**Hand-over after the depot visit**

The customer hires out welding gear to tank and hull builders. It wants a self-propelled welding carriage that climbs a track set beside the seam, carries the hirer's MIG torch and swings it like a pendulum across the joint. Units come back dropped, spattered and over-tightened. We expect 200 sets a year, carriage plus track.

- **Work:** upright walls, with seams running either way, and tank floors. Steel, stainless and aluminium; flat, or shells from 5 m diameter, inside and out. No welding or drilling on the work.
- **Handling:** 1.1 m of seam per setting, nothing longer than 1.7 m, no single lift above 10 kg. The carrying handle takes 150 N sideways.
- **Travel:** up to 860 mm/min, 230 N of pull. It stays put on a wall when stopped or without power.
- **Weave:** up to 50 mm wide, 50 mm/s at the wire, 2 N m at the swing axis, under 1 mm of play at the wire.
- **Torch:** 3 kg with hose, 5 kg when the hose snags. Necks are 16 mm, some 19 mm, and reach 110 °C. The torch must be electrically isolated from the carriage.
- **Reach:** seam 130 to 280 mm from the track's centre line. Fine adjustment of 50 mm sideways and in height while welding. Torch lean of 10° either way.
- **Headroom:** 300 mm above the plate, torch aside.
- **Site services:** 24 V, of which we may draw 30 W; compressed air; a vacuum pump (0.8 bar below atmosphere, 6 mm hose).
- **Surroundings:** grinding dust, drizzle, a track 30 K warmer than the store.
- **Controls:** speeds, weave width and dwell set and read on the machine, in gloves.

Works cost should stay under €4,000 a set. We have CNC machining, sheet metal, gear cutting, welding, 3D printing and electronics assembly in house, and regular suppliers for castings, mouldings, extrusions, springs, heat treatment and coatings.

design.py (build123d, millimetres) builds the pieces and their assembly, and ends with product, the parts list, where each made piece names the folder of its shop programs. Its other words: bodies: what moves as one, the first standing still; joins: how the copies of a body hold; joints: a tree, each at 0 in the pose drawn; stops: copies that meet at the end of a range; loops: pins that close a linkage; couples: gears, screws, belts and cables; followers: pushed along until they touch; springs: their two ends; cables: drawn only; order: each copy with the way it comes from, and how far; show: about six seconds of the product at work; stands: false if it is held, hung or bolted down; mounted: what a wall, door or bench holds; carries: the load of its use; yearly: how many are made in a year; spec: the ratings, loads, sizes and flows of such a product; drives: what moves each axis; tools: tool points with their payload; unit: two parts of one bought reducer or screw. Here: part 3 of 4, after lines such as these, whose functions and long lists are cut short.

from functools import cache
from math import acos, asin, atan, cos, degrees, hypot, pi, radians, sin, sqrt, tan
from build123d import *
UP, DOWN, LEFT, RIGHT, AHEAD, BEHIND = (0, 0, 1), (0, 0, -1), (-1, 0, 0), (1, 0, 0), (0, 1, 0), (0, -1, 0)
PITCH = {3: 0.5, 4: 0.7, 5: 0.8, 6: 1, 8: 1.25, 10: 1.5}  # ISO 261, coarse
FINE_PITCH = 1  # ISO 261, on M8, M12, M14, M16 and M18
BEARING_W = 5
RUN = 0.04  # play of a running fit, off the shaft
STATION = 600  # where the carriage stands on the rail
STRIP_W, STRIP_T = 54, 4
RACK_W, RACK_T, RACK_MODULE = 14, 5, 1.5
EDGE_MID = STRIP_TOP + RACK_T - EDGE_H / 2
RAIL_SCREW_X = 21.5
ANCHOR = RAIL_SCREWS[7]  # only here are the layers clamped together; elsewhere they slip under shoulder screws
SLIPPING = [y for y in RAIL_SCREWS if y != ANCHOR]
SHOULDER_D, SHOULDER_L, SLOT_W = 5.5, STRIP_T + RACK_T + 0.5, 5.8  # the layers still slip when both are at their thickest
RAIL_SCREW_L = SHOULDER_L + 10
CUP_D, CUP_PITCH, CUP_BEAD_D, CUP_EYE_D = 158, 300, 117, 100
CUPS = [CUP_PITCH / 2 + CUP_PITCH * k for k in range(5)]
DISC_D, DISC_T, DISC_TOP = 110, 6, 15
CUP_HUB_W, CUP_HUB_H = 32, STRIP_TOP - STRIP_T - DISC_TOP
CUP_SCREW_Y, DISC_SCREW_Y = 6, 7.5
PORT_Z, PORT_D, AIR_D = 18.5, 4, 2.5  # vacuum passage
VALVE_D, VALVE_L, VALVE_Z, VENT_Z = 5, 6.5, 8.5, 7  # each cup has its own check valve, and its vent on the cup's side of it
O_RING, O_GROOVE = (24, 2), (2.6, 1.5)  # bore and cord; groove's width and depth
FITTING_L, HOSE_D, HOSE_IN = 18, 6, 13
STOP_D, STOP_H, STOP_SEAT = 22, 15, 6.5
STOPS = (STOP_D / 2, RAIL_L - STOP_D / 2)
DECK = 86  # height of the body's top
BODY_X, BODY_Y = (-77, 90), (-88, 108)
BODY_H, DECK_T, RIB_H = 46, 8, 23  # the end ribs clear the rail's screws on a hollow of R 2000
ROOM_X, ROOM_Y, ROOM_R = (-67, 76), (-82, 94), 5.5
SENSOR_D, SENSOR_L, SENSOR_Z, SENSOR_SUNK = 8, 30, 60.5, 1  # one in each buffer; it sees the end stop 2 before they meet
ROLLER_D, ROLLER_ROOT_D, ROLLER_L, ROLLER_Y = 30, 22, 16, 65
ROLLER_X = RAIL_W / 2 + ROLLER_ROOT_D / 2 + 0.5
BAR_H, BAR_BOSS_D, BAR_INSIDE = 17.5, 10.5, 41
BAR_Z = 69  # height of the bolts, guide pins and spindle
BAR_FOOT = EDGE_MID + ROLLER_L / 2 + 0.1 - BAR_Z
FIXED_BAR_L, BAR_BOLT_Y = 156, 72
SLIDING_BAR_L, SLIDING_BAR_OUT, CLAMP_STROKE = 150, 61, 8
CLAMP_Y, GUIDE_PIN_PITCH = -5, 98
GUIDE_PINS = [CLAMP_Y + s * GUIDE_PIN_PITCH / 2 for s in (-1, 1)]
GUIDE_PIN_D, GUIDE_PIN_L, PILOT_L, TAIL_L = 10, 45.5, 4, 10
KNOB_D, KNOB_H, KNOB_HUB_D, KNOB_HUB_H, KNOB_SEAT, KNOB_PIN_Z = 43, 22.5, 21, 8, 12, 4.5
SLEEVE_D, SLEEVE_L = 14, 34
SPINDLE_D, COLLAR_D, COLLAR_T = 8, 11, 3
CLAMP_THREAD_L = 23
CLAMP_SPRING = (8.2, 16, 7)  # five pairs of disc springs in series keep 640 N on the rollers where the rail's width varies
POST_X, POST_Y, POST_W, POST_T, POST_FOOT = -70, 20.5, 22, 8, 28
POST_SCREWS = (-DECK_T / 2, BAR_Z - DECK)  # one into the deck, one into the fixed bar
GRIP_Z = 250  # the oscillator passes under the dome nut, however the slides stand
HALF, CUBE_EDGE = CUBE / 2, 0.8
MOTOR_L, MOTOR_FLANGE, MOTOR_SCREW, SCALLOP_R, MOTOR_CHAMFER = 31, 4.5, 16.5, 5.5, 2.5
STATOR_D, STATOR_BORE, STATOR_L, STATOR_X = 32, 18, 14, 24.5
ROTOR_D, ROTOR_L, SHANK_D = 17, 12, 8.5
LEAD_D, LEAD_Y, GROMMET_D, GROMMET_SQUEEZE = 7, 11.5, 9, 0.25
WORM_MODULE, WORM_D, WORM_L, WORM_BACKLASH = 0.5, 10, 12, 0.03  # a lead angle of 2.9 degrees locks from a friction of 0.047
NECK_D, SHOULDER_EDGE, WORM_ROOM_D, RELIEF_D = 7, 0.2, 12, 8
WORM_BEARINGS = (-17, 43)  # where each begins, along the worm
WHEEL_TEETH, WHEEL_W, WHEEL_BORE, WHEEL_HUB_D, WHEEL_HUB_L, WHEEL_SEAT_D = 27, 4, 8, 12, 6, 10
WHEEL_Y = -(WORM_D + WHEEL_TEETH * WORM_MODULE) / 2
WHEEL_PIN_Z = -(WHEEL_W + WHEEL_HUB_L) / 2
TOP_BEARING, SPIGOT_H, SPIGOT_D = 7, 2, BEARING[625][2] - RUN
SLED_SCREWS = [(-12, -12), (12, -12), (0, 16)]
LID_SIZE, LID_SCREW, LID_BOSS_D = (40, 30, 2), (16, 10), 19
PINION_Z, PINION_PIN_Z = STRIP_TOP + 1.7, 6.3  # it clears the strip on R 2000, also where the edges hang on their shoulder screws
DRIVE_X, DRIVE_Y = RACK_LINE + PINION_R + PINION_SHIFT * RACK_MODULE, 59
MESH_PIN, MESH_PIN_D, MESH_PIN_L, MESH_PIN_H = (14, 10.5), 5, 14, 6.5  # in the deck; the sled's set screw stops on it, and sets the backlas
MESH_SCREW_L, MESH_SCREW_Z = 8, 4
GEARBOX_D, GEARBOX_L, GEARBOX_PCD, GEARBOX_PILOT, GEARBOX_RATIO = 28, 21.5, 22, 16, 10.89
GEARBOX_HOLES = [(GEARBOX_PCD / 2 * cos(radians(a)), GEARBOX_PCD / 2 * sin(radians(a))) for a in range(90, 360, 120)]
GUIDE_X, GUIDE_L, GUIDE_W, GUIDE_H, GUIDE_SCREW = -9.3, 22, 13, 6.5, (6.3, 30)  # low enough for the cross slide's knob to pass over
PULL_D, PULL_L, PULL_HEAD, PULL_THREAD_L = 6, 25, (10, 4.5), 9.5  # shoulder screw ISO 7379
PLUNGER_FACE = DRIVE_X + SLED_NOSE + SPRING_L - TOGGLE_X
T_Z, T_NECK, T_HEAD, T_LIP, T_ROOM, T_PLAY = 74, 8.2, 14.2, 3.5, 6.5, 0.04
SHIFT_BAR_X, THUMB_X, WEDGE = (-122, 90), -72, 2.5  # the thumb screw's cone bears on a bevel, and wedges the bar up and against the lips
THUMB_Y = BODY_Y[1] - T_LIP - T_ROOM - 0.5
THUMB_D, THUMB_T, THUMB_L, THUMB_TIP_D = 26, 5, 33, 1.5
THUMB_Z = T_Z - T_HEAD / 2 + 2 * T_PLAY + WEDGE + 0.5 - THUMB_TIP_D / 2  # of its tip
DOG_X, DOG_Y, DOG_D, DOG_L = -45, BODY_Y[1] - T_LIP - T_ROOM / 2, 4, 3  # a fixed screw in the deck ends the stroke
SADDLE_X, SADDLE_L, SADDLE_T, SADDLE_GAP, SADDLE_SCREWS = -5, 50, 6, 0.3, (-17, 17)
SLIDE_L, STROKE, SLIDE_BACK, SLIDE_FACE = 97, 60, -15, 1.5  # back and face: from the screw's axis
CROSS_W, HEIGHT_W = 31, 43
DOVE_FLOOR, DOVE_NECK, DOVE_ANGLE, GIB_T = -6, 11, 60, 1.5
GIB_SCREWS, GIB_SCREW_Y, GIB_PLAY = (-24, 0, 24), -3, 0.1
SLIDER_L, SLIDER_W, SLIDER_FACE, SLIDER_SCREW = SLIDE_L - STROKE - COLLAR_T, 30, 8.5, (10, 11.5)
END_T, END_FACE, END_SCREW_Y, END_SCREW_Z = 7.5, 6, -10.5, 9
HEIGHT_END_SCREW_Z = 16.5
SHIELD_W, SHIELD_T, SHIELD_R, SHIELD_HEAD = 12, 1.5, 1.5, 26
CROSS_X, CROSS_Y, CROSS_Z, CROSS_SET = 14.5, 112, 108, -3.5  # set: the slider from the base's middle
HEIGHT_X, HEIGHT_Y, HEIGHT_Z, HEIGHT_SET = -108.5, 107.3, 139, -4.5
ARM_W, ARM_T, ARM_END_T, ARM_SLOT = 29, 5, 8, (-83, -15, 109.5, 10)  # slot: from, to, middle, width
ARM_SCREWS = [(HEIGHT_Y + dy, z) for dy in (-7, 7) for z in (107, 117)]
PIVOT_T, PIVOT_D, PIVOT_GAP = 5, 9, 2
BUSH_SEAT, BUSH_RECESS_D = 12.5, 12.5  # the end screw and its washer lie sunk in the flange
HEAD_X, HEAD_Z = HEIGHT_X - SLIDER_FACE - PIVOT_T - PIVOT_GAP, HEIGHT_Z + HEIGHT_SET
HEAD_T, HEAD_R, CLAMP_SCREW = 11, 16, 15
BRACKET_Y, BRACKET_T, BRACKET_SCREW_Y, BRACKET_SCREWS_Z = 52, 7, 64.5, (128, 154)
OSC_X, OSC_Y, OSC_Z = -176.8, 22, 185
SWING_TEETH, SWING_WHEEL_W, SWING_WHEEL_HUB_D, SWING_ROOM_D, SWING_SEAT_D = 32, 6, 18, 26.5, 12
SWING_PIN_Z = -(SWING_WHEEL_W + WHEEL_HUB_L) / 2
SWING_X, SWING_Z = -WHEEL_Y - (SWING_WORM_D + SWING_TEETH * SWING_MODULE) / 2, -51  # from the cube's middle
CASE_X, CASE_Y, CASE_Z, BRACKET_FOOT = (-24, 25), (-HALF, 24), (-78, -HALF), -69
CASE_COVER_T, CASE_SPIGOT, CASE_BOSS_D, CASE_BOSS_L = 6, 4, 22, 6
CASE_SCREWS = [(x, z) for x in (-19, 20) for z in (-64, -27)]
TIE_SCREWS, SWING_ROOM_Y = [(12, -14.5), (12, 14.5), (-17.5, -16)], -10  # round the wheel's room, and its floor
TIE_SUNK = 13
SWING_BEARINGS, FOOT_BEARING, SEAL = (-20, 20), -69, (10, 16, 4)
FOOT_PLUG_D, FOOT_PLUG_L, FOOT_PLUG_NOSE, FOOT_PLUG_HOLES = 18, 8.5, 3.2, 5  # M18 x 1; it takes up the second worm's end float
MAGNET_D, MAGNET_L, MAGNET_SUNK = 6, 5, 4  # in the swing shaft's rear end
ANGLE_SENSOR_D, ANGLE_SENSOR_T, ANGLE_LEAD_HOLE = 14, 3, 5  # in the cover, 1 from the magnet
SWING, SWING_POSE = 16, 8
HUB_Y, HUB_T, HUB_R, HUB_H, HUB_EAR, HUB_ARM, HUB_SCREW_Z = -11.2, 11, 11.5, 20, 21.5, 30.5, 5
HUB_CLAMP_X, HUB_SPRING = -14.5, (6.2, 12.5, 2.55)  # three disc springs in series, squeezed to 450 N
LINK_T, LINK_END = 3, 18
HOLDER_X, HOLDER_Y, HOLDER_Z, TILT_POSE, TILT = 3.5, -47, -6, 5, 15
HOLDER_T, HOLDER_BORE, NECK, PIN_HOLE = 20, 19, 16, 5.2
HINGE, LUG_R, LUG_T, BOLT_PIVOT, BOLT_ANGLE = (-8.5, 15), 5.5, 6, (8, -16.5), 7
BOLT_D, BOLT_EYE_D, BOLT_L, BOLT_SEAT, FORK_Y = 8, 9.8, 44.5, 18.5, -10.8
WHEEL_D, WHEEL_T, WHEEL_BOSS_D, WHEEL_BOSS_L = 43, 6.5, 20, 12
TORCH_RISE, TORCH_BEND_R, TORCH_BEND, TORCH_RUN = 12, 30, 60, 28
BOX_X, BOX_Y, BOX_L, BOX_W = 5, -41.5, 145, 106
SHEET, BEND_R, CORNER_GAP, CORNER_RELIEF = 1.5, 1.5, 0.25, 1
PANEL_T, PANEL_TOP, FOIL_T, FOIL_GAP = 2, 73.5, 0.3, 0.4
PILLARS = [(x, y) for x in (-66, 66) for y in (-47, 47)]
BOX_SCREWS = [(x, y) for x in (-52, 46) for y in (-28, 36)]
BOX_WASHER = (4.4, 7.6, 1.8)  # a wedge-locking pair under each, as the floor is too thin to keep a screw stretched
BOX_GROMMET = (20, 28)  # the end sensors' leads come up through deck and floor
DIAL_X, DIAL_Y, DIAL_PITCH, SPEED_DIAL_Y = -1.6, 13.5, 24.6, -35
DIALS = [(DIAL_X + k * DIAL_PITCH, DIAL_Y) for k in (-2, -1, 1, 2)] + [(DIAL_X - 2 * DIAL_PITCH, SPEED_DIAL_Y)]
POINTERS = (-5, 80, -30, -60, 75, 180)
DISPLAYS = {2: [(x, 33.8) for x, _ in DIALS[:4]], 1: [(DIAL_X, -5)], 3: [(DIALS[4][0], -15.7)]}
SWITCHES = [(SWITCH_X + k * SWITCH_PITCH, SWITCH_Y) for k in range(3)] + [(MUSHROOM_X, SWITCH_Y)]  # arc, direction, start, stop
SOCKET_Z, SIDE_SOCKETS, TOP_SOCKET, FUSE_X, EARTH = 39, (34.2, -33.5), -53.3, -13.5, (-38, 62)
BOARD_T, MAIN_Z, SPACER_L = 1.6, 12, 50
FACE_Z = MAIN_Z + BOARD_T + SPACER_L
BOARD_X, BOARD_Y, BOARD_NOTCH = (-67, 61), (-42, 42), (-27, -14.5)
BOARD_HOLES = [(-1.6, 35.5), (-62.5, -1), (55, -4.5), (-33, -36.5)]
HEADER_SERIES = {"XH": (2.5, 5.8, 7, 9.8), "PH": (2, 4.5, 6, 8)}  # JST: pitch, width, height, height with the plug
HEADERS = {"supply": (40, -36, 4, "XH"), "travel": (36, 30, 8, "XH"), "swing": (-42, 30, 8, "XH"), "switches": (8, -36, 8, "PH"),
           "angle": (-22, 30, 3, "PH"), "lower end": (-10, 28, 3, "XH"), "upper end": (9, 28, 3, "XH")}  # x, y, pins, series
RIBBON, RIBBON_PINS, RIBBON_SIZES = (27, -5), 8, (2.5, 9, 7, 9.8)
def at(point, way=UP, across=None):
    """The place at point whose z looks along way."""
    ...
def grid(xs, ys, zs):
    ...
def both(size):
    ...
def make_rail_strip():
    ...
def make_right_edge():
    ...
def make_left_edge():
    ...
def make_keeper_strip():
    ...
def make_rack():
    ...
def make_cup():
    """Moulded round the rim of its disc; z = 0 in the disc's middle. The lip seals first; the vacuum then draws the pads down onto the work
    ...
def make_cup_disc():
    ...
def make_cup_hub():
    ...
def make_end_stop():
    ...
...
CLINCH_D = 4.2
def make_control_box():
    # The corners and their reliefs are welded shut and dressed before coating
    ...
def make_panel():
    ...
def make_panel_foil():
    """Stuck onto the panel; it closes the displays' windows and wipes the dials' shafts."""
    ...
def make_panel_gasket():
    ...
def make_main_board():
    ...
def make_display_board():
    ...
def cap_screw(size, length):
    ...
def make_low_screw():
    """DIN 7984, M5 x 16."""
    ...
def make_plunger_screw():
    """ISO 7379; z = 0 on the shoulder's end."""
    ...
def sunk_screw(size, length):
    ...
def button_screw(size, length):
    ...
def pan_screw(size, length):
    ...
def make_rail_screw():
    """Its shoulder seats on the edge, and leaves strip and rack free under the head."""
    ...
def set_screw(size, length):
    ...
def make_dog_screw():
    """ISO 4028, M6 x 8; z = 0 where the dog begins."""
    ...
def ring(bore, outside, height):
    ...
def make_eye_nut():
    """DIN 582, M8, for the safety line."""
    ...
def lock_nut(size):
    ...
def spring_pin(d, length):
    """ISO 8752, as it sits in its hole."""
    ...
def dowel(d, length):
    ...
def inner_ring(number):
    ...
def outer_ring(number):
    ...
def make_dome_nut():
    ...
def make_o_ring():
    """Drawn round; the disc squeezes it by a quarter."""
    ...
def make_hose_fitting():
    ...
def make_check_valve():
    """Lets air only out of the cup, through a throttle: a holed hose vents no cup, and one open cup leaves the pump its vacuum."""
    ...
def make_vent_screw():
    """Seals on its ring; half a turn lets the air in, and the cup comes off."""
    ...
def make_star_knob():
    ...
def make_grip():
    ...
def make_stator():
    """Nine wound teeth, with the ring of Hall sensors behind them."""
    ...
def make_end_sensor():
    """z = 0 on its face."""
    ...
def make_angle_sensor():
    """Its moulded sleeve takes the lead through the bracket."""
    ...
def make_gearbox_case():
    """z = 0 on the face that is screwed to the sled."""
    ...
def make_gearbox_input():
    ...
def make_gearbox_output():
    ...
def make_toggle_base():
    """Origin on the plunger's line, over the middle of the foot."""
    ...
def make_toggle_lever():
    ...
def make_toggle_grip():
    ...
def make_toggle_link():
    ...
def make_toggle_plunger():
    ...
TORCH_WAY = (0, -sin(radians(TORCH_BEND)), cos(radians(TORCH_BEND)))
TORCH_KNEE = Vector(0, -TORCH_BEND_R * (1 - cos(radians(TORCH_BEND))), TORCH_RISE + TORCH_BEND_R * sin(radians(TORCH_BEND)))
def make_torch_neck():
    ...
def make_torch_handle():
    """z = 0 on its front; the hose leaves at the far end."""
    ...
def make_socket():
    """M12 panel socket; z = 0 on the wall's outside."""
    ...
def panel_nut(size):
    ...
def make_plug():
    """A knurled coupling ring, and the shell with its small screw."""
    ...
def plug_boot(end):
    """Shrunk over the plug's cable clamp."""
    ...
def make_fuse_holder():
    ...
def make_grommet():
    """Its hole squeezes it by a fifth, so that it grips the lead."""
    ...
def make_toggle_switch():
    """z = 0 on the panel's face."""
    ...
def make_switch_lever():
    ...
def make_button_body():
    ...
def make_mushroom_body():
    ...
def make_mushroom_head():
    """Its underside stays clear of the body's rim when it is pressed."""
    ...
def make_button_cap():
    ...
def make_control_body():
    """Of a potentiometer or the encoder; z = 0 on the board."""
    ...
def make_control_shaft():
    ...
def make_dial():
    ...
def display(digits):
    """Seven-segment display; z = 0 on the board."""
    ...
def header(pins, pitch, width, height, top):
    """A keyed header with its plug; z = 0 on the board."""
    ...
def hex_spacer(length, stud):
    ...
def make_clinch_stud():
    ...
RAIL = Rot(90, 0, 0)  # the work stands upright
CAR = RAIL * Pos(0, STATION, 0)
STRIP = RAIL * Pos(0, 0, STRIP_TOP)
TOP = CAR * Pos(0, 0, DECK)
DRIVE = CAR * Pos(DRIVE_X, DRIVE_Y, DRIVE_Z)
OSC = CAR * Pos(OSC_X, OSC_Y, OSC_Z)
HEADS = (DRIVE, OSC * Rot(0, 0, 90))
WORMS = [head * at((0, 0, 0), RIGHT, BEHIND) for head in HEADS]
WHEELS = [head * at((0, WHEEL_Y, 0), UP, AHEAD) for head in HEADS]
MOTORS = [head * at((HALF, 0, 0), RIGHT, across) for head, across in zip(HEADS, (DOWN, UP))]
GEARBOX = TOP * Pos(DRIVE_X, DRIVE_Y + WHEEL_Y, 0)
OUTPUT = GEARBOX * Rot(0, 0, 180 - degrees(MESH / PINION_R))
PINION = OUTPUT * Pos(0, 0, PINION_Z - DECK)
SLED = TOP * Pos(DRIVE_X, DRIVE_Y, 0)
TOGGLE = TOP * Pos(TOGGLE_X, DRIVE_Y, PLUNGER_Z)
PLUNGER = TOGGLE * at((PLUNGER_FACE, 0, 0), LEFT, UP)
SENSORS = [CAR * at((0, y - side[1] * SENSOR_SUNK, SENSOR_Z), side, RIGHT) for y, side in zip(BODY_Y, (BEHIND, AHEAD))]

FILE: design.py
ROLLERS = [CAR * Pos(x, y, EDGE_MID) for x in both(ROLLER_X) for y in both(ROLLER_Y)]
SHIFTER = CAR * Pos(0, BODY_Y[1], T_Z)
CROSS = CAR * Pos(CROSS_X, CROSS_Y, CROSS_Z)
HEIGHT = CAR * Plane((HEIGHT_X, HEIGHT_Y, HEIGHT_Z), x_dir=UP, z_dir=BEHIND).location
SLIDES = (CROSS, HEIGHT)
SPINDLES = [CAR * at((ROOM_X[1] - CLAMP_SPRING[2] - COLLAR_T, CLAMP_Y, BAR_Z), RIGHT, UP),
            CROSS * at((SLIDE_L / 2 - COLLAR_T, 0, 0), RIGHT, UP), HEIGHT * at((SLIDE_L / 2 - COLLAR_T, 0, 0), RIGHT, DOWN)]
KNOBS = [place * Pos(0, 0, COLLAR_T + reach) for place, reach in zip(SPINDLES, (CLAMP_REACH, CROSS_REACH, HEIGHT_REACH))]
PIVOT = HEIGHT * at((HEIGHT_SET, SLIDER_FACE, 0), AHEAD, RIGHT)
HEAD = CAR * Pos(HEAD_X, HEIGHT_Y, HEAD_Z)
SHAFT = OSC * at((SWING_X, 0, SWING_Z), AHEAD, RIGHT)
BUSHES = [PIVOT * Pos(0, 0, PIVOT_T + PIVOT_GAP), SHAFT * at((0, 0, SWING_BUSH_Y), DOWN, RIGHT)]
PENDULUM = CAR * Pos(OSC_X + SWING_X, 0, OSC_Z + SWING_Z) * Rot(0, SWING_POSE, 0)
HUB = PENDULUM * Pos(0, HUB_Y, 0)
HOLDER = PENDULUM * Pos(HOLDER_X, HOLDER_Y, HOLDER_Z) * Rot(TILT_POSE, 0, 0)
BOLT = HOLDER * at((*BOLT_PIVOT, 0), (-cos(radians(BOLT_ANGLE)), -sin(radians(BOLT_ANGLE)), 0), UP)
BOX = TOP * Pos(BOX_X, BOX_Y, 0)
SOCKETS = [BOX * at((BOX_L / 2, y, SOCKET_Z), RIGHT, AHEAD) for y in SIDE_SOCKETS] + [BOX * at((TOP_SOCKET, BOX_W / 2, SOCKET_Z), AHEAD, LEFT)]
PANEL = BOX * Pos(0, 0, PANEL_TOP)
FOIL = PANEL * Pos(0, 0, FOIL_T)
MAIN = BOX * Pos(0, 0, MAIN_Z + BOARD_T)
FACE = BOX * Pos(0, 0, FACE_Z + BOARD_T)
GIB_TIP = dove_half(GIB_SCREW_Y - 1.9) + GIB_T - GIB_PLAY  # where a set screw's point meets the gib


def each(frame, way, points, shape):
    return [frame * at(point, way) * shape for point in points]


def on_all(places, shape):
    return [place * shape for place in places]


def headers(*names):
    return [MAIN * Pos(x, y, 0) * header(pins, *HEADER_SERIES[series]) for x, y, pins, series in map(HEADERS.get, names)]


if __name__ == "__main__":
    cups = [RAIL * Pos(0, y, DISC_TOP) for y in CUPS]
    ports = [cup * at((0, way[1] * CUP_HUB_W / 2, PORT_Z), way) for cup in cups for way in (BEHIND, AHEAD)]
    hose_l = CUP_PITCH - CUP_HUB_W - 2 * (FITTING_L - HOSE_IN)
    roller_bearings = [roller * Pos(0, 0, z) for roller in ROLLERS for z in (-ROLLER_L / 2, ROLLER_L / 2 - BEARING_W)]
    worm_bearings = [worm * Pos(0, 0, z) for worm in WORMS for z in WORM_BEARINGS]
    wheel_bearings = [WHEELS[0] * Pos(0, 0, TOP_BEARING), WHEELS[1] * Pos(0, 0, TOP_BEARING), WHEELS[1] * Pos(0, 0, FOOT_BEARING)]
    swing_bearings = [SHAFT * Pos(0, 0, z) for z in SWING_BEARINGS]
    pins = [CAR * at((SLIDING_BAR_OUT - PILOT_L, y, BAR_Z), RIGHT) for y in GUIDE_PINS]
    lid = HEADS[1] * at((0, -HALF, 0), BEHIND, RIGHT)
    link = PENDULUM * at((HUB_ARM, HOLDER_Y, HOLDER_Z), RIGHT, AHEAD)
    lock = HOLDER * at((HOLDER_FACE + LINK_T, *LOCK), RIGHT)
    saddle = SHIFTER * Pos(SADDLE_X, 0, 0)
    fuse = BOX * at((FUSE_X, -BOX_W / 2, SOCKET_Z), BEHIND, RIGHT)
    dials = DIALS + [(DIAL_X, DIAL_Y)]
    assembly = Compound(children=[
        STRIP * make_rail_strip(),  # Rail strip-1
        STRIP * make_left_edge(),  # Left edge-1
        STRIP * make_right_edge(),  # Right edge-1
        STRIP * make_rack(),  # Rack-1
        STRIP * make_keeper_strip(),  # Keeper strip-1
        *each(STRIP, UP, grid(both(RAIL_SCREW_X), SLIPPING, [SHOULDER_L - STRIP_T]), make_rail_screw()),  # Rail screw
        *each(STRIP, UP, grid(both(RAIL_SCREW_X), [ANCHOR], [RACK_T]), pan_screw(4, 20)),  # Anchor screw
        *on_all([cup * Pos(0, 0, -DISC_T / 2) for cup in cups], make_cup()),  # Cup
        *on_all(cups, make_cup_disc()),  # Cup disc
        *on_all(cups, make_cup_hub()),  # Cup hub
        *on_all([cup * Pos(0, 0, O_GROOVE[1] / 2) for cup in cups], make_o_ring()),  # Hub O-ring
        *[cup * at((0, y, -DISC_T), DOWN) * sunk_screw(4, 14) for cup in cups for y in both(DISC_SCREW_Y)],  # Disc screw
        *each(STRIP, UP, [(0, y + dy, 0) for y in CUPS for dy in both(CUP_SCREW_Y)], sunk_screw(4, 12)),  # Cup screw
        *on_all([cup * Pos(0, 0, VALVE_Z) for cup in cups], make_check_valve()),  # Check valve
        *on_all(ports[:-1], make_hose_fitting()),  # Hose fitting
        *on_all([cup * at((CUP_HUB_W / 2, 0, VENT_Z), RIGHT) for cup in cups] + ports[-1:], make_vent_screw()),  # Vent screw
        *[port * Pos(0, 0, FITTING_L - HOSE_IN) * ring(4, HOSE_D, hose_l) for port in ports[1:-1:2]],  # Vacuum hose
        *each(STRIP, UP, grid([0], STOPS, [0]), make_end_stop()),  # End stop
        *each(STRIP, UP, grid([0], STOPS, [STOP_SEAT]), cap_screw(8, 20)),  # Stop screw
        *on_all([STRIP * at((0, y, -STRIP_T), DOWN, AHEAD) for y in STOPS], make_eye_nut()),  # Stop nut

        TOP * make_body(),  # Body-1
        *on_all(SENSORS, make_end_sensor()),  # End sensor
        *on_all([CAR * at((0, y, SENSOR_Z), side, RIGHT) for y, side in zip(ROOM_Y, (AHEAD, BEHIND))], panel_nut(SENSOR_D)),  # Sensor nut
        CAR * Pos(-ROLLER_X, 0, BAR_Z) * make_fixed_bar(),  # Fixed bar-1
        *each(CAR, LEFT, grid([BODY_X[0]], both(BAR_BOLT_Y), [BAR_Z]), cap_screw(6, 20)),  # Bar bolt
        CAR * Pos(ROLLER_X, 0, BAR_Z) * make_sliding_bar(),  # Sliding bar-1
        *on_all(ROLLERS, make_roller()),  # Roller
        *on_all(roller_bearings, outer_ring(688)),  # Roller bearing
        *on_all(roller_bearings, inner_ring(688)),  # Roller bearing ring
        *on_all([roller * at((0, 0, ROLLER_L / 2 + 0.1), DOWN) for roller in ROLLERS], make_roller_axle()),  # Roller axle
        *on_all(pins, make_guide_pin()),  # Guide pin
        *[pin * Pos(0, 0, GUIDE_PIN_L) * ring(5.3, 15, 1.2) for pin in pins],  # Pin washer
        *[pin * Pos(0, 0, GUIDE_PIN_L + 1.2) * button_screw(5, 8) for pin in pins],  # Pin screw
        SPINDLES[0] * make_clamp_spindle(),  # Clamp spindle-1
        SPINDLES[0] * Pos(0, 0, COLLAR_T) * ring(*CLAMP_SPRING),  # Clamp spring-1
        KNOBS[1] * Pos(0, 0, -SLEEVE_L - THRUST_WASHER[2]) * ring(*THRUST_WASHER),  # Thrust washer-1
        *on_all([knob * Pos(0, 0, -SLEEVE_L) for knob in KNOBS[:2]], make_knob_sleeve()),  # Knob sleeve
        KNOBS[2] * Pos(0, 0, -1.6) * ring(8.4, 16, 1.6),  # Knob washer-1
        *on_all(KNOBS, make_star_knob()),  # Star knob
        *[knob * at((-10, 0, KNOB_PIN_Z), RIGHT) * spring_pin(3, 20) for knob in KNOBS],  # Knob pin
        TOP * Pos(POST_X, POST_Y, 0) * make_handle_post(),  # Handle post-1
        *each(TOP, LEFT, grid([POST_X - POST_T + 4], [POST_Y], POST_SCREWS), cap_screw(4, 16)),  # Post screw
        CAR * at((POST_X, POST_Y, GRIP_Z), RIGHT, UP) * make_grip(),  # Grip-1
        CAR * at((POST_X - POST_T, POST_Y, GRIP_Z), LEFT, AHEAD) * make_dome_nut(),  # Dome nut-1

        HEADS[0] * make_travel_housing(),  # Travel housing-1
        HEADS[0] * Pos(0, 0, HALF) * make_grease_plug(),  # Grease plug-1
        HEADS[1] * make_swing_housing(),  # Swing housing-1
        lid * make_grease_lid(),  # Grease lid-1
        *each(lid, UP, grid(both(LID_SCREW[0]), both(LID_SCREW[1]), [LID_SIZE[2]]), button_screw(3, 6)),  # Lid screw
        *on_all(MOTORS, make_motor_housing()),  # Motor housing
        *[motor * Pos(p) * cap_screw(4, 12) for motor in MOTORS for p in grid(both(MOTOR_SCREW), both(MOTOR_SCREW), [MOTOR_FLANGE])],  # Motor screw
        *on_all([motor * Pos(0, LEAD_Y, MOTOR_L) for motor in MOTORS] + [BOX * Pos(*BOX_GROMMET, SHEET)], make_grommet()),  # Grommet
        *on_all([worm * Pos(0, 0, STATOR_X) for worm in WORMS], make_stator()),  # Stator
        *[worm * Pos(0, 0, STATOR_X + 1) * ring(NECK_D + 0.04, ROTOR_D, ROTOR_L) for worm in WORMS],  # Rotor
        *on_all(WORMS, make_worm_shaft()),  # Worm shaft
        *on_all(worm_bearings, outer_ring(685)),  # Worm bearing
        *on_all(worm_bearings, inner_ring(685)),  # Worm bearing ring
        *on_all(WHEELS, make_worm_wheel()),  # Worm wheel
        *[wheel * at((-WHEEL_HUB_D / 2, 0, WHEEL_PIN_Z), RIGHT) * spring_pin(2, 12) for wheel in WHEELS],  # Wheel pin
        *on_all(wheel_bearings, outer_ring(625)),  # Wheel bearing

        *on_all(wheel_bearings, inner_ring(625)),  # Wheel bearing ring

        WHEELS[0] * make_wheel_shaft(),  # Wheel shaft-1
        WHEELS[0] * Pos(0, 0, SLED_BEARING) * outer_ring(685),  # Sled bearing-1
        WHEELS[0] * Pos(0, 0, SLED_BEARING) * inner_ring(685),  # Sled bearing ring-1
        SLED * make_drive_sled(),  # Drive sled-1
        *each(DRIVE, DOWN, [(*p, -HALF - 10) for p in SLED_SCREWS], cap_screw(3, 16)),  # Sled screw
        SLED * Pos(*MESH_PIN, MESH_PIN_H - MESH_PIN_L) * dowel(MESH_PIN_D, MESH_PIN_L),  # Mesh pin-1
        SLED * at((MESH_PIN[0] + MESH_PIN_D / 2 + MESH_SCREW_L, MESH_PIN[1], MESH_SCREW_Z), RIGHT) * set_screw(5, MESH_SCREW_L),  # Mesh screw-1
        GEARBOX * make_gearbox_case(),  # Gearbox case-1
        GEARBOX * Rot(0, 0, 90) * make_gearbox_input(),  # Gearbox input-1
        OUTPUT * make_gearbox_output(),  # Gearbox output-1
        *each(GEARBOX, DOWN, [(*p, 2.5 - GEARBOX_L) for p in GEARBOX_HOLES], cap_screw(3, 25)),  # Gearbox screw
        PINION * make_pinion(),  # Pinion-1
        PINION * at((-7, 0, PINION_PIN_Z), RIGHT) * spring_pin(2, 14),  # Pinion pin-1
        *on_all([TOP * Pos(GUIDE_X, DRIVE_Y, 0) * Rot(0, 0, a) * Pos(0, GUIDE_SCREW[1], 0) for a in (180, 0)], make_guide_block()),  # Guide block
        *each(TOP, UP, guide_screws(GUIDE_H), make_low_screw()),  # Guide screw
        TOGGLE * make_toggle_base(),  # Toggle base-1
        TOGGLE * make_toggle_lever(),  # Toggle lever-1
        TOGGLE * make_toggle_grip(),  # Toggle grip-1
        TOGGLE * make_toggle_link(),  # Toggle link-1
        TOGGLE * make_toggle_plunger(),  # Toggle plunger-1
        PLUNGER * make_plunger_spring(),  # Plunger spring-1
        PLUNGER * make_plunger_screw(),  # Plunger screw-1
        *each(TOP, UP, toggle_screws(3), cap_screw(4, 10)),  # Toggle screw

        SHIFTER * make_shift_bar(),  # Shift bar-1
        CAR * at((THUMB_X, THUMB_Y, THUMB_Z), DOWN) * make_thumb_screw(),  # Thumb screw-1
        CAR * Pos(DOG_X, DOG_Y, T_Z + T_HEAD / 2) * make_dog_screw(),  # Shift stop screw-1
        saddle * make_saddle(),  # Saddle-1
        *each(saddle, AHEAD, grid(SADDLE_SCREWS, [SADDLE_GAP + SADDLE_T], [0]), cap_screw(4, 14)),  # Saddle screw
        *each(CROSS, DOWN, [(SADDLE_X + x - CROSS_X, END_SCREW_Y + 0.5, -CROSS_W / 2 - SADDLE_T) for x in SADDLE_SCREWS], sunk_screw(4, 14)),  # Base screw
        CROSS * make_cross_base(),  # Cross base-1
        HEIGHT * make_height_base(),  # Height base-1
        *on_all(SLIDES, make_gib()),  # Gib
        *each(CROSS, UP, grid(GIB_SCREWS, [GIB_SCREW_Y], [GIB_TIP + 5]), set_screw(5, 5)),  # Cross gib screw
        *each(HEIGHT, UP, grid(GIB_SCREWS, [GIB_SCREW_Y], [GIB_TIP + 10]), set_screw(5, 10)),  # Height gib screw
        *on_all([CROSS * Pos(CROSS_SET, 0, 0), HEIGHT * Pos(HEIGHT_SET, 0, 0)], make_slider()),  # Slider
        SPINDLES[1] * make_cross_screw(),  # Cross screw-1
        SPINDLES[2] * make_height_screw(),  # Height screw-1
        CROSS * Pos(SLIDE_L / 2, 0, 0) * make_cross_end_plate(),  # Cross end plate-1
        HEIGHT * Pos(SLIDE_L / 2, 0, 0) * make_height_end_plate(),  # Height end plate-1
        *[slide * at((SLIDE_L / 2 + END_T - 4.2, END_SCREW_Y, z), RIGHT) * cap_screw(4, 12) for slide, span in zip(SLIDES, (END_SCREW_Z, HEIGHT_END_SCREW_Z)) for z in both(span)],  # End plate screw
        *on_all(SLIDES, make_spatter_shield()),  # Spatter shield
        *[slide * at((SLIDE_L / 2 + END_T / 2, END_FACE + SHIELD_T, z), AHEAD) * button_screw(3, 6) for slide in SLIDES for z in both(END_SCREW_Z)],  # Shield screw
        *[slide * at((-SLIDE_L / 2 - SHIELD_T, END_SCREW_Y, z), LEFT) * button_screw(4, 8) for slide in SLIDES for z in both(END_SCREW_Z)],  # Shield foot screw
        CROSS * Pos(CROSS_SET, 0, 0) * make_arm(),  # Arm-1
        *each(CROSS, AHEAD, slider_screws(CROSS_SET, SLIDER_FACE + ARM_T), sunk_screw(4, 10)),  # Arm screw
        *each(CAR, RIGHT, [(HEIGHT_X - SLIDE_BACK + ARM_END_T, y, z) for y, z in ARM_SCREWS], cap_screw(4, 16)),  # Arm end screw

        PIVOT * make_pivot(),  # Pivot-1
        *each(HEIGHT, AHEAD, slider_screws(HEIGHT_SET, SLIDER_FACE + PIVOT_T), sunk_screw(4, 10)),  # Pivot screw
        *on_all(BUSHES, make_insulating_bush()),  # Insulating bush
        *[bush * Pos(0, 0, BUSH_SEAT) * ring(4.3, 12, 1) for bush in BUSHES],  # Bush washer
        *[bush * Pos(0, 0, BUSH_SEAT + 1) * button_screw(4, 10) for bush in BUSHES],  # Bush screw
        HEAD * make_head_plate(),  # Head plate-1
        HEAD * at((-HEAD_T / 2, HEAD_R, CLAMP_SCREW), AHEAD) * cap_screw(6, 25),  # Head clamp screw-1
        OSC * make_bracket(),  # Bracket-1
        *each(CAR, RIGHT, [(HEAD_X - 5.5, BRACKET_SCREW_Y, z) for z in BRACKET_SCREWS_Z], cap_screw(5, 12)),  # Bracket screw
        OSC * make_swing_case(),  # Swing case-1
        OSC * make_swing_cover(),  # Swing cover-1
        *each(OSC, AHEAD, [(x, BRACKET_Y - OSC_Y + BRACKET_T - 4.2, z) for x, z in CASE_SCREWS], cap_screw(4, 16)),  # Case screw
        *each(OSC, DOWN, [(*p, CASE_Z[0] + TIE_SUNK) for p in TIE_SCREWS], cap_screw(3, 50)),  # Tie screw
        WHEELS[1] * make_second_worm(),  # Second worm-1
        WHEELS[1] * Pos(0, 0, FOOT_BEARING) * make_foot_plug(),  # Foot plug-1
        SHAFT * make_swing_shaft(),  # Swing shaft-1
        SHAFT * Pos(0, 0, SWING_BEARINGS[1] + BEARING_W - MAGNET_SUNK) * dowel(MAGNET_D - RUN, MAGNET_L),  # Sensor magnet-1
        SHAFT * Pos(0, 0, CASE_Y[1] + CASE_COVER_T - ANGLE_SENSOR_T) * make_angle_sensor(),  # Angle sensor-1
        SHAFT * make_swing_wheel(),  # Swing wheel-1
        SHAFT * at((-SWING_WHEEL_HUB_D / 2, 0, SWING_PIN_Z), RIGHT) * spring_pin(3, 18),  # Swing wheel pin-1
        *on_all(swing_bearings, outer_ring(6800)),  # Swing bearing
        *on_all(swing_bearings, inner_ring(6800)),  # Swing bearing ring
        SHAFT * Pos(0, 0, CASE_Y[0] - CASE_BOSS_L + 0.5) * ring(*SEAL),  # Shaft seal-1

        HUB * make_swing_hub(),  # Swing hub-1
        HUB * Pos(HUB_CLAMP_X, 0, HUB_H / 2) * cap_screw(6, 30),  # Hub clamp screw-1
        HUB * at((HUB_CLAMP_X, 0, -HUB_H / 2), DOWN) * ring(*HUB_SPRING),  # Hub spring-1
        HUB * at((HUB_CLAMP_X, 0, -HUB_H / 2 - HUB_SPRING[2]), DOWN, RIGHT) * lock_nut(6),  # Hub nut-1
        link * make_link_plate(),  # Link plate-1
        *each(HUB, RIGHT, grid([HUB_ARM + LINK_T], [0], both(HUB_SCREW_Z)), cap_screw(5, 12)),  # Link screw
        HOLDER * make_holder(),  # Holder-1
        link * Pos(0, 0, LINK_T) * cap_screw(5, 12),  # Tilt screw-1
        lock * ring(5.3, 10, 1),  # Lock washer-1
        lock * Pos(0, 0, 1) * cap_screw(5, 10),  # Tilt lock screw-1
        HOLDER * make_jaw(),  # Jaw-1
        *each(HOLDER, UP, [(*p, HOLDER_T / 2) for p in (HINGE, BOLT_PIVOT)], cap_screw(5, 20)),  # Hinge screw
        BOLT * make_swing_bolt(),  # Swing bolt-1
        BOLT * Pos(0, 0, BOLT_SEAT) * make_handwheel(),  # Handwheel-1
        BOLT * Pos(0, 0, BOLT_L) * ring(4.3, 9, 0.8),  # Keeper washer-1
        BOLT * Pos(0, 0, BOLT_L + 0.8) * pan_screw(4, 6),  # Keeper screw-1
        HOLDER * make_torch_sleeve(),  # Torch sleeve-1
        HOLDER * make_torch_neck(),  # Torch neck-1
        HOLDER * at(TORCH_KNEE + Vector(TORCH_WAY) * TORCH_RUN, TORCH_WAY, RIGHT) * make_torch_handle(),  # Torch handle-1

        BOX * make_control_box(),  # Control box-1
        *each(BOX, UP, [(*p, SHEET) for p in BOX_SCREWS], ring(*BOX_WASHER)),  # Box lock washer
        *each(BOX, UP, [(*p, SHEET + BOX_WASHER[2]) for p in BOX_SCREWS], button_screw(4, 10)),  # Box screw
        *each(BOX, UP, [(*p, 0) for p in PILLARS], make_clinch_stud()),  # Clinch stud
        *each(BOX, UP, [(*p, SHEET) for p in PILLARS], hex_spacer(PANEL_TOP - PANEL_T - SHEET, 0)),  # Pillar
        *each(BOX, UP, [(*p, 0) for p in BOARD_HOLES], ring(3, CLINCH_D, MAIN_Z)),  # Standoff
        MAIN * Pos(0, 0, -BOARD_T) * make_main_board(),  # Main board-1
        *headers("supply"),  # Supply header
        *headers("travel", "swing"),  # Header
        *headers("switches"),  # Switch header
        *headers("angle"),  # Angle header
        *headers("lower end", "upper end"),  # Sensor header
        *on_all([MAIN * Pos(*RIBBON, 0), FACE * at((*RIBBON, -BOARD_T), DOWN, RIGHT)], header(RIBBON_PINS + 2, *RIBBON_SIZES)),  # Ribbon header
        *each(MAIN, UP, [(*p, 0) for p in BOARD_HOLES], hex_spacer(SPACER_L, 6)),  # Board spacer
        FACE * Pos(0, 0, -BOARD_T) * make_display_board(),  # Display board-1
        *each(FACE, UP, [(*p, 0) for p in BOARD_HOLES], button_screw(3, 6)),  # Board screw
        *[FACE * Pos(*p, 0) * display(2) for p in DISPLAYS[2]],  # Two-digit display
        FACE * Pos(*DISPLAYS[1][0], 0) * display(1),  # Pattern display-1
        FACE * Pos(*DISPLAYS[3][0], 0) * display(3),  # Speed display-1
        *on_all([FACE * Pos(*p, 0) for p in DIALS], make_control_body()),  # Potentiometer
        *on_all([FACE * Pos(*p, 0) for p in DIALS], make_control_shaft()),  # Potentiometer shaft
        FACE * Pos(DIAL_X, DIAL_Y, 0) * make_control_body(),  # Encoder-1
        FACE * Pos(DIAL_X, DIAL_Y, 0) * make_control_shaft(),  # Encoder shaft-1
        PANEL * Pos(0, 0, -PANEL_T) * make_panel(),  # Panel-1
        PANEL * make_panel_foil(),  # Panel foil-1
        PANEL * Pos(0, 0, -PANEL_T) * make_panel_gasket(),  # Panel gasket-1
        *each(FOIL, UP, [(*p, 0) for p in PILLARS], ring(3.2, 7, 0.5)),  # Panel washer
        *each(FOIL, UP, [(*p, 0.5) for p in PILLARS], cap_screw(3, 8)),  # Panel screw
        *on_all([PANEL * Pos(*p, 1) * Rot(0, 0, a) for p, a in zip(dials, POINTERS)], make_dial()),  # Dial
        *on_all([PANEL * Pos(*p, 0) for p in SWITCHES[:2]], make_toggle_switch()),  # Toggle switch
        *on_all([PANEL * Pos(*p, 0) for p in SWITCHES[:2]], make_switch_lever()),  # Switch lever
        FOIL * Pos(*SWITCHES[2], 0) * make_button_body(),  # Push button-1
        FOIL * Pos(*SWITCHES[3], 0) * make_mushroom_body(),  # Stop button-1
        FOIL * Pos(*SWITCHES[2], 0) * make_button_cap(),  # Start cap-1
        FOIL * Pos(*SWITCHES[3], 0) * make_mushroom_head(),  # Stop cap-1
        *on_all(SOCKETS[::2], make_socket()),  # Motor socket
        *on_all(SOCKETS[::2], make_plug()),  # Motor plug
        *on_all(SOCKETS[::2], plug_boot(38)),  # Motor boot
        SOCKETS[1] * make_socket(),  # Supply socket-1
        SOCKETS[1] * make_plug(),  # Supply plug-1
        SOCKETS[1] * plug_boot(51),  # Supply boot-1
        fuse * make_fuse_holder(),  # Fuse holder-1
        *on_all([place * at((0, 0, -SHEET), DOWN, RIGHT) for place in (*SOCKETS, fuse)], panel_nut(12)),  # Socket nut
        *on_all([FOIL * Pos(*p, 0) for p in SWITCHES[:2]], panel_nut(12)),  # Switch nut
        PANEL * at((*SWITCHES[2], -PANEL_T), DOWN, AHEAD) * panel_nut(14),  # Button nut-1
        PANEL * at((*SWITCHES[3], -PANEL_T), DOWN, AHEAD) * panel_nut(16),  # Stop button nut-1
        BOX * at((BOX_L / 2, *EARTH), RIGHT) * button_screw(4, 8),  # Earth screw-1
        BOX * at((BOX_L / 2 - SHEET, *EARTH), LEFT, UP) * lock_nut(4),  # Earth nut-1
    ])


# ================================================================ the product
def spot(frame, point=(0, 0, 0)):
    return [round(v, 3) for v in (frame * Pos(point)).position]


def way(frame, direction=UP):
    return [round(v, 6) for v in (frame * Pos(direction)).position - frame.position]


def nos(name, first, last=None):
    """Copies of a piece: nos("Cup", 5) gives all five, nos("Cup", 2, 3) the second and third."""
    return [f"{name}-{k}" for k in (range(first, last + 1) if last else range(1, first + 1))]


def one(*names):
    return [f"{name}-1" for name in names]


def made(material, finish, *names, **more):
    return {name: {"folder": name.lower().replace(" ", "_"), "material": material, "finish": finish, **more} for name in names}


def standard(what, *names, **more):
    return {name: {"bought": what, **more} for name in names}


def unit(what, material, finish, grams, **more):
    return {"bought": what, "material": material, "finish": finish, "grams": grams, **more}


def thread(male, d, start, end, pitch=None):
    return {"male": male, "d": d, "pitch": pitch or PITCH[d], "from": list(start), "to": list(end)}


def on_z(male, d, start, end, pitch=None):
    return thread(male, d, (0, 0, start), (0, 0, end), pitch)


def bar_thread(d, y, start, end):
    return thread(False, d, (SLIDING_BAR_OUT - ROLLER_X - start, y, 0), (SLIDING_BAR_OUT - ROLLER_X - end, y, 0))


def joint(name, kind, on, moves, frame, axis=UP, point=(0, 0, 0), **more):
    return {"name": name, "type": kind, "on": on, "moves": moves, "at": spot(frame, point), "axis": way(frame, axis), **more}


def put(copies, frame=None, direction=UP, travel=60, **more):
    step = {"put": [copies] if isinstance(copies, str) else copies, **more}
    return step | {"from": way(frame, direction), "travel": travel} if frame else step


def group(name, *steps):
    return {"group": name, "steps": list(steps)}


def rings(name, *numbers):
    return [f"{name}{part}-{k}" for k in numbers for part in ("", " ring")]


def cable(d, finish, *points):
    return {"d": d, "finish": finish, "through": [[body, spot(frame, point), way(frame, direction)] for body, frame, point, direction in points]}


def cup_steps(k):
    fittings = [(f"Hose fitting-{2 * k - 1}", BEHIND), ("Vent screw-6" if k == 5 else f"Hose fitting-{2 * k}", AHEAD), (f"Vent screw-{k}", RIGHT)]
    return [group(f"moulding {k}", put(f"Cup disc-{k}"), put(f"Cup-{k}", in_place="poured")),
            group(f"cup {k}", put(f"Cup hub-{k}"), put(f"Check valve-{k}", CAR, DOWN, 20), *[put(copy, CAR, side, 20) for copy, side in fittings],
                  put(f"Hub O-ring-{k}", CAR, DOWN, 10), put(f"@moulding {k}", CAR, DOWN), put(nos("Disc screw", 2 * k - 1, 2 * k), CAR, DOWN, 30)),
            *([put("@cup 1")] if k == 1 else [put(f"Vacuum hose-{k - 1}", CAR, AHEAD, 30), put(f"@cup {k}", CAR, AHEAD, 30)])]


def roller_steps(k):
    return [group(f"roller {k}", put(f"Roller-{k}"), put(rings("Roller bearing", 2 * k - 1), CAR, DOWN, 20), put(rings("Roller bearing", 2 * k), CAR, UP, 20)),
            put(f"@roller {k}", CAR, DOWN, 20), put(f"Roller axle-{k}", CAR, DOWN, 40)]


def wheel_steps(k, spindle, *more):
    """A tight ring is pressed on at the bench, by a sleeve on that ring."""
    return group(f"wheel {k}", put(spindle), put(f"Worm wheel-{k}", CAR, UP, 30), put(f"Wheel pin-{k}", WHEELS[k - 1], RIGHT, 20), put(rings("Wheel bearing", k), CAR, UP, 10), *more)


def bush_steps(k):
    return [put(f"Bush washer-{k}", BUSHES[k - 1], UP, 10), put(f"Bush screw-{k}", BUSHES[k - 1], UP, 18)]


def motor_steps(k):
    worm = WORMS[k - 1]
    return [group(f"worm {k}", put(f"Worm shaft-{k}"), put(f"Rotor-{k}", worm, UP, 30), put(rings("Worm bearing", 2 * k), worm, UP, 15)),
            put(f"@worm {k}", worm, UP, 45, lead=pi * WORM_MODULE, at=spot(worm)),
            group(f"motor {k}", put(f"Motor housing-{k}"), put(f"Stator-{k}", worm, DOWN, 30), put(f"Grommet-{k}", worm, UP, 15)),
            put(f"@motor {k}", worm, UP, 40), put(nos("Motor screw", 4 * k - 3, 4 * k), worm, UP, 45)]


def knob_steps(k, *spacers):
    return [*[put(spacer, KNOBS[k - 1], UP, 55) for spacer in spacers], put(f"Star knob-{k}", KNOBS[k - 1], UP, 20), put(f"Knob pin-{k}", KNOBS[k - 1], RIGHT, 30)]


def slide_steps(k, name, *spacers):
    slide, pair = SLIDES[k - 1], (2 * k - 1, 2 * k)
    return [put(f"{name} base-1"), put(f"Gib-{k}", slide, RIGHT, 100), put(f"Slider-{k}", slide, RIGHT, 75), put(nos(f"{name} gib screw", 3), slide, UP, 20),
            put(f"{name} screw-1", slide, RIGHT, 90), put(f"{name} end plate-1", slide, RIGHT, 60), put(nos("End plate screw", *pair), slide, RIGHT, 20),
            put(f"Spatter shield-{k}", slide, AHEAD, 30), put(nos("Shield screw", *pair), slide, AHEAD, 15), put(nos("Shield foot screw", *pair), slide, LEFT, 15),
            *knob_steps(k + 1, *spacers)]


def into_plug(name):
    x, y, _, series = HEADERS[name]
    return "carriage", MAIN, (x, y, HEADER_SERIES[series][3]), DOWN


def inner_lead(d, start, direction, name, over):
    """From a socket or switch down to its header on the main board."""
    return cable(d, "black plastic", ("carriage", BOX, start, direction), *[("carriage", BOX, p, heading) for p, heading in over], into_plug(name))


def sensor_lead(sensor, name, *under):
    """From an end sensor along the deck's underside, up through the sleeve, and round the main board's edge to its header."""
    (x, y, *_), (u, v) = HEADERS[name], BOX_GROMMET
    u += 1.7 if name == "upper end" else -1.7
    return cable(3, "black plastic", ("carriage", sensor, (0, 0, -SENSOR_L), DOWN), *[("carriage", CAR, p, heading) for p, heading in under],
                 ("carriage", BOX, (u, v, -DECK_T - 1), UP), ("carriage", BOX, (u, v, 1), UP), ("carriage", BOX, ((u + x) / 2, BOARD_Y[1] - 2, 8), (-0.3, 1, 0)),
                 ("carriage", BOX, (x, BOARD_Y[1] + 6, 20), UP), ("carriage", BOX, (x, y + 10, 33), BEHIND), into_plug(name))


ALLOY, STRONG_ALLOY, TOUGH_STEEL = "aluminium 6061-T6", "aluminium 7075-T6", "alloy steel 42CrMo4"
BRONZE_GREY, BLACK_ANODISED = "#a89d95 anodised aluminium", "#23252b anodised aluminium"
BLACK, BLUE = "blackened steel", "#3a4a9a plastic"
MOTOR = "frameless brushless motor 24 V 10 W 4500 rpm, 32 x 14, with three Hall sensors"
REDUCER = "planetary gearbox 10.89:1, 28 mm, 2.5 N m, 300 N radial at 10 mm, with cross-drilled 8 mm shaft"
CLAMP = "push-pull toggle clamp 900 N, plunger tapped M5"
TORCH = "MIG welding torch with 16 mm neck"
CONNECTORS = {"Motor": "12 poles, 1.5 A", "Supply": "5 poles, 4 A"}  # the supply's plug fits no motor socket
OUTLETS = [("Motor", 1), ("Supply", 1), ("Motor", 2)]
TOGGLE_SWITCH = "toggle switch 24 V 3 A, M12, with rubber boot"
BUTTON = "push button 24 V 2 A, changeover, 14 mm, sealed"
MUSHROOM = "latching mushroom button 24 V 2 A, break contact, turned to release, head 30 mm, 16 mm, 20 mm deep, sealed"
POTENTIOMETER = "potentiometer 10k, 9 mm, upright, knurled shaft, 300 degrees"
ENCODER = "rotary encoder EC11 with push switch, knurled shaft"
CONTROLS = [("Potentiometer", k + 1, p) for k, p in enumerate(DIALS)] + [("Encoder", 1, (DIAL_X, DIAL_Y))]
MAIN_HEADERS = one("Supply header", "Switch header", "Angle header", "Ribbon header") + nos("Header", 2) + nos("Sensor header", 2)
SCREW_RATIO = -PITCH[SPINDLE_D] / 360
CROSS_RANGE, HEIGHT_RANGE = ([SLIDER_L / 2 - SLIDE_L / 2 - s, SLIDER_L / 2 - SLIDE_L / 2 - s + STROKE] for s in (CROSS_SET, HEIGHT_SET))
TRAVEL = [STOPS[0] + STOP_D / 2 - BODY_Y[0] - STATION, STOPS[1] - STOP_D / 2 - BODY_Y[1] - STATION]
LOOSE = BOLT_L - BOLT_SEAT - WHEEL_BOSS_L - WHEEL_T
SOCKET_IN = BOX_L / 2 - 12
SWING_LEAD = [("head", CAR, (-151, 101, 168), (0.4, 0.6, -1)), ("head", CAR, (-146, 120, 98), (0.2, 0.4, -1)), ("arm", CAR, (-100, 152, 68), (1, -0.1, 0.2)),
              ("carriage", CAR, (-47, 128, 135), (0.9, -1, 0.6)), ("carriage", CAR, (-39, 79, 131), (-0.2, -1, -0.3)),
              ("carriage", SOCKETS[2], (0, 0, 38), DOWN), ("carriage", SOCKETS[2], (0, 0, 18), DOWN)]
# The switches' leads lie in a loop and the ribbon in a fold, so that they are plugged in before panel and display board go down
SWITCH_LOOP = [((23, -38, 43), BEHIND), ((36, -47, 45), RIGHT), ((46, -47, 37), DOWN), ((36, -46, 29), LEFT)]
RIBBON_FOLD = [(10, 23, AHEAD), (38, 24, AHEAD), (44, 29, UP), (38, 34, BEHIND), (4, 34, BEHIND)]  # y, height over the main board, heading
AXLE_THREADS = [thread(False, 6, (0, y, BAR_FOOT), (0, y, BAR_FOOT + TAIL_L + 1)) for y in both(ROLLER_Y)]

product = {
    "name": "STN-01K self-propelled welding carriage with oscillator",
    "yearly": 200,
    "pieces": {
        **made("stainless spring steel 301", "stainless steel", "Rail strip"),
        **made("stainless steel 304", "stainless steel", "Spatter shield"),
        **made("PA6", BLUE, "Left edge", "Right edge"),
        **made("acetal (POM)", BLUE, "Keeper strip"),
        **made(TOUGH_STEEL, "zinc steel", "Rack", "Pivot"),
        **made("silicone", "#b8121a silicone", "Cup"),
        **made("mild steel S235", "zinc steel", "Cup disc"),
        **made("free-cutting steel 11SMnPb30", "zinc steel", "Cup hub", "End stop"),
        **made("free-cutting steel 11SMnPb30", BLACK, "Foot plug", threads=[on_z(True, FOOT_PLUG_D, -FOOT_PLUG_L, -FOOT_PLUG_NOSE, FINE_PITCH)]),
        **made("spring steel", "steel", "Plunger spring"),
        **made("PET", "#18181c clear", "Panel foil"), **made("foam", "black rubber", "Panel gasket"),
        **made(ALLOY, BRONZE_GREY, "Body", threads=[thread(False, 5, (THUMB_X, THUMB_Y, 15 - BODY_H), (THUMB_X, THUMB_Y, THUMB_Z - DECK))]),
        **made("steel C45", BLACK, "Fixed bar", threads=AXLE_THREADS),
        **made("steel C45", BLACK, "Sliding bar", threads=AXLE_THREADS + [bar_thread(6, y, PILOT_L, PILOT_L + TAIL_L + 1) for y in GUIDE_PINS]
               + [bar_thread(SPINDLE_D, CLAMP_Y, COLLAR_T, SLIDING_BAR_OUT - BAR_INSIDE)]),
        **made(ALLOY, BRONZE_GREY, "Handle post", "Travel housing", "Swing housing", "Grease plug", "Grease lid",
               "Motor housing", "Drive sled", "Guide block", "Saddle", "Cross base", "Height base", "Cross end plate", "Height end plate", "Arm",
               "Head plate", "Bracket", "Holder"),
        **made(STRONG_ALLOY, BRONZE_GREY, "Jaw"),
        **made(ALLOY, BLACK_ANODISED, "Swing cover", "Swing hub"),
        **made(ALLOY, BLACK_ANODISED, "Swing case", threads=[thread(False, FOOT_PLUG_D, (-WHEEL_Y, 0, CASE_Z[0]), (-WHEEL_Y, 0, FOOT_BEARING - 1.6 * FINE_PITCH), FINE_PITCH)]),
        **made(ALLOY, "#55534f anodised aluminium", "Knob sleeve"),
        **made(ALLOY, "#55534f anodised aluminium", "Handwheel", threads=[on_z(False, BOLT_D, 0, WHEEL_BOSS_L + WHEEL_T)]),
        **made("stainless steel 303", "stainless steel", "Roller"),
        **made(TOUGH_STEEL, "nickel", "Roller axle", "Guide pin", threads=[on_z(True, 6, -2, -TAIL_L)]),
        **made(TOUGH_STEEL, BLACK, "Clamp spindle", threads=[on_z(True, SPINDLE_D, -2.5, -CLAMP_THREAD_L)]),
        **made(TOUGH_STEEL, BLACK, "Cross screw", "Height screw", threads=[on_z(True, SPINDLE_D, -2.5, -LEAD_THREAD_L)]),
        **made("stainless steel 303", "stainless steel", "Thumb screw", threads=[on_z(True, 5, 2, THUMB_L - 3)]),
        **made("stainless steel 303", "stainless steel", "Swing bolt", threads=[on_z(True, BOLT_D, 10, BOLT_L)]),
        **made(TOUGH_STEEL, "steel", "Worm shaft", "Second worm", "Wheel shaft", "Swing shaft"),
        **made(TOUGH_STEEL, BLACK, "Pinion"), **made(TOUGH_STEEL, "black ptfe", "Shift bar"),
        **made("mild steel S235", BLACK, "Link plate"),
        **made("phosphor bronze", "bronze", "Worm wheel", "Swing wheel"),
        **made("phosphor bronze", "bronze", "Slider", threads=[thread(False, SPINDLE_D, (-SLIDER_L / 2, 0, 0), (SLIDER_L / 2, 0, 0))]),
        **made("brass C360", "brass", "Gib"),
        **made("phenolic laminate", "#8a4a32 plastic", "Insulating bush", "Torch sleeve"),
        **made("steel DC01", "#18181a paint", "Control box"),
        **made("aluminium 5052-H32", "#343438 paint", "Panel"),
        **made("FR4", "green plastic", "Main board", "Display board"),
        **standard("ISO7045 M4x20", "Anchor screw"), **standard("ISO7045 M4x6", "Keeper screw"),
        **standard("ISO10642 M4x10", "Arm screw", "Pivot screw"), **standard("ISO10642 M4x12", "Cup screw"),
        **standard("ISO10642 M4x14", "Disc screw", "Base screw"),
        **standard("ISO7380 M3x6", "Lid screw", "Shield screw", "Board screw"),
        **standard("ISO7380 M4x8", "Shield foot screw", "Earth screw"), **standard("ISO7380 M5x8", "Pin screw"), **standard("ISO7380 M4x10", "Bush screw", "Box screw"),
        **standard("ISO4762 M3x8", "Panel screw", finish="stainless steel"),
        **standard("ISO4762 M3x16", "Sled screw", finish=BLACK), **standard("ISO4762 M3x25", "Gearbox screw", finish=BLACK),
        **standard("ISO4762 M3x50", "Tie screw", finish=BLACK), **standard("ISO4762 M4x10", "Toggle screw", finish=BLACK),
        **standard("ISO4762 M4x12", "Motor screw", "End plate screw", finish=BLACK), **standard("ISO4762 M4x14", "Saddle screw", finish=BLACK),
        **standard("ISO4762 M4x16", "Post screw", "Arm end screw", "Case screw", finish=BLACK),
        **standard("ISO4762 M5x10", "Tilt lock screw", finish=BLACK),
        **standard("ISO4762 M5x12", "Bracket screw", "Link screw", "Tilt screw", finish=BLACK),

        **standard("ISO4762 M5x20", "Hinge screw", finish=BLACK), **standard("ISO4762 M8x20", "Stop screw", finish=BLACK),
        **standard("ISO4762 M6x20", "Bar bolt", finish=BLACK), **standard("ISO4762 M6x25", "Head clamp screw", finish=BLACK),
        **standard("ISO4762 M6x30", "Hub clamp screw", finish=BLACK), **standard("ISO2338 5x14", "Mesh pin"),
        "Rail screw": unit("pan head shoulder screw M4, shoulder 5.5 x 9.5, cross recess, with nylon patch", "stainless steel 304", "stainless steel", 3.5,
                           threads=[on_z(True, 4, -SHOULDER_L, -RAIL_SCREW_L)]),
        "Guide screw": unit("low-head cap screw DIN 7984, M5 x 16", "steel", BLACK, 3.5, threads=[on_z(True, 5, 0, -16)]),
        "Plunger screw": unit("shoulder screw ISO 7379, 6 x 25, M5", "steel", BLACK, 9, threads=[on_z(True, 5, 0, -PULL_THREAD_L)]),
        "Shift stop screw": unit("set screw with dog point ISO 4028, M6 x 8, with nylon patch", "steel", BLACK, 1, threads=[on_z(True, 6, 0, 8 - DOG_L)]),
        "Stop nut": unit("eye nut DIN 582, M8", "steel", "zinc steel", 50, threads=[on_z(False, 8, 0, 8.5)]),
        **{name: unit(f"self-locking set screw M5 x {length} with nylon patch, DIN 267-28", "steel", BLACK, 0.1 * length, threads=[on_z(True, 5, 0, -length)])
           for name, length in (("Cross gib screw", 5), ("Height gib screw", 10), ("Mesh screw", MESH_SCREW_L))},
        **{name: unit(f"slotted spring pin ISO 8752, {size}", "spring steel", BLACK, grams)
           for name, size, grams in (("Wheel pin", "2 x 12", 0.2), ("Pinion pin", "2 x 14", 0.2), ("Swing wheel pin", "3 x 18", 0.6), ("Knob pin", "3 x 20", 0.7))},
        **standard("ISO7089 M3", "Panel washer", finish="stainless steel"), **standard("ISO7089 M4", "Keeper washer"), **standard("ISO7089 M5", "Lock washer"), **standard("ISO7089 M8", "Knob washer"),
        **standard("ISO10511 M4", "Earth nut"), **standard("ISO7040 M6", "Hub nut"),
        **standard("DIN1587 M10", "Dome nut", finish="brass"),
        **standard("ORING 24x2", "Hub O-ring"), **standard("STANDOFF M3x12", "Standoff"), **standard("STUD M3x8", "Clinch stud"),
        **standard("BEARING 688", "Roller bearing", "Roller bearing ring"), **standard("BEARING 6800", "Swing bearing", "Swing bearing ring"),
        **standard("BEARING 685", "Worm bearing", "Worm bearing ring", "Sled bearing", "Sled bearing ring"), **standard("BEARING 625", "Wheel bearing", "Wheel bearing ring"),
        "Bush washer": unit("large washer ISO 7093, 4.3 x 12", "stainless steel 304", "stainless steel", 0.8),
        "Box lock washer": unit("wedge-locking washer pair DIN 25201, M4, 4.4 x 7.6 x 1.8", "steel", "zinc steel", 0.4),
        "Thrust washer": unit("shim washer 8.4 x 16 x 0.5", "brass C260", "brass", 0.6),
        "Clamp spring": unit("disc springs DIN 2093 B 16, five pairs in series, free 8.25", "spring steel", BLACK, 7),
        "Hub spring": unit("disc springs DIN 2093 A 12.5, three in series, free 3", "spring steel", BLACK, 1.5),
        "End sensor": unit("inductive proximity switch M8 x 30, flush, 3 mm, 24 V 10 mA, NPN break contact", "stainless steel 303", "stainless steel", 10,
                           threads=[on_z(True, SENSOR_D, 0, 3 - SENSOR_L, FINE_PITCH)]),
        "Angle sensor": unit("absolute magnetic angle sensor 14 x 3, 12 bit, potted, 5 V 10 mA", "PA6", "black plastic", 1),
        "Sensor magnet": unit("diametric magnet in a brass cup 6 x 5", "brass C360", "brass", 1),
        "Pin washer": unit("large washer ISO 7093, 5.3 x 15", "stainless steel 304", "stainless steel", 1.5),
        "Shaft seal": unit("radial lip seal 10 x 16 x 4", "rubber NBR", "black rubber", 1),
        "Grommet": unit("strain-relief sleeve 9.5 x 7 x 8", "rubber NBR", "black rubber", 0.3),
        "Hose fitting": unit("push-in fitting M5 with sealing ring, for 6 mm hose", "brass C360", "nickel", 6, threads=[on_z(True, 5, 0, -4)]),
        "Check valve": unit("cartridge check valve 5 x 6.5 with throttle, NBR seat", "brass C360", "brass", 0.7),
        "Vent screw": unit("knurled vent screw M5 with sealing ring", "brass C360", "nickel", 6, threads=[on_z(True, 5, 0, -4)]),
        "Vacuum hose": unit("polyurethane hose 6 x 4", "TPU", "blue plastic", 5),
        "Star knob": unit("five-lobe knob 43 with brass bush, bore 8, cross hole 3", "PA6-GF30", "black plastic", 28),
        "Grip": unit("ribbed handle 22 x 102 with M10 steel stud", "PA6-GF30", "#222224 plastic", 105, threads=[on_z(True, 10, 0, -18)]),
        "Stator": unit(MOTOR, "steel", "copper", 48), "Rotor": unit(MOTOR, "steel", "nickel", 18),
        "Gearbox case": unit(REDUCER, "steel", "steel", 62), "Gearbox input": unit(REDUCER, "steel", "steel", 8), "Gearbox output": unit(REDUCER, "steel", "steel", 14),
        "Toggle base": unit(CLAMP, "steel", BLACK, 36), "Toggle lever": unit(CLAMP, "steel", "chrome", 20), "Toggle link": unit(CLAMP, "steel", "chrome", 5),
        "Toggle grip": unit(CLAMP, "PVC", "#c8121e plastic", 2),
        "Toggle plunger": unit(CLAMP, "steel", "chrome", 9, threads=[thread(False, 5, (PLUNGER_FACE, 0, 0), (PLUNGER_FACE + PULL_THREAD_L + 2, 0, 0))]),
        "Torch neck": unit(TORCH, "brass C260", "#7d5f38 metal", 170, prop=True), "Torch handle": unit(TORCH, "PA6-GF30", "#27476b plastic", 230, prop=True),
        **{f"{use} socket": unit(f"M12 panel socket, {poles}, keyed", "brass C360", "nickel", 14, threads=[on_z(True, 12, 2.5, 6.2, 1), on_z(True, 12, 0, -8, 1)])
           for use, poles in CONNECTORS.items()},
        **{name: unit(f"panel nut M{d} x 1", "brass C360", "nickel", round(d / 7, 1), threads=[on_z(False, d, 0, 2.5, 1)]) for name, d in (("Socket nut", 12), ("Switch nut", 12), ("Button nut", 14), ("Stop button nut", 16), ("Sensor nut", SENSOR_D))},
        **{f"{use} plug": unit(f"M12 plug, {poles}, keyed, with moulded boot", "brass C360", "nickel", 12, threads=[on_z(False, 12, 2.5, 6.2, 1)]) for use, poles in CONNECTORS.items()},
        **{f"{use} boot": unit(f"M12 plug, {poles}, keyed, with moulded boot", "TPU", "black rubber", 4) for use, poles in CONNECTORS.items()},
        "Fuse holder": unit("panel fuse holder M12 with fuse 5 x 20, T 2 A", "bakelite", "black plastic", 9, threads=[on_z(True, 12, 0, -8, 1)]),
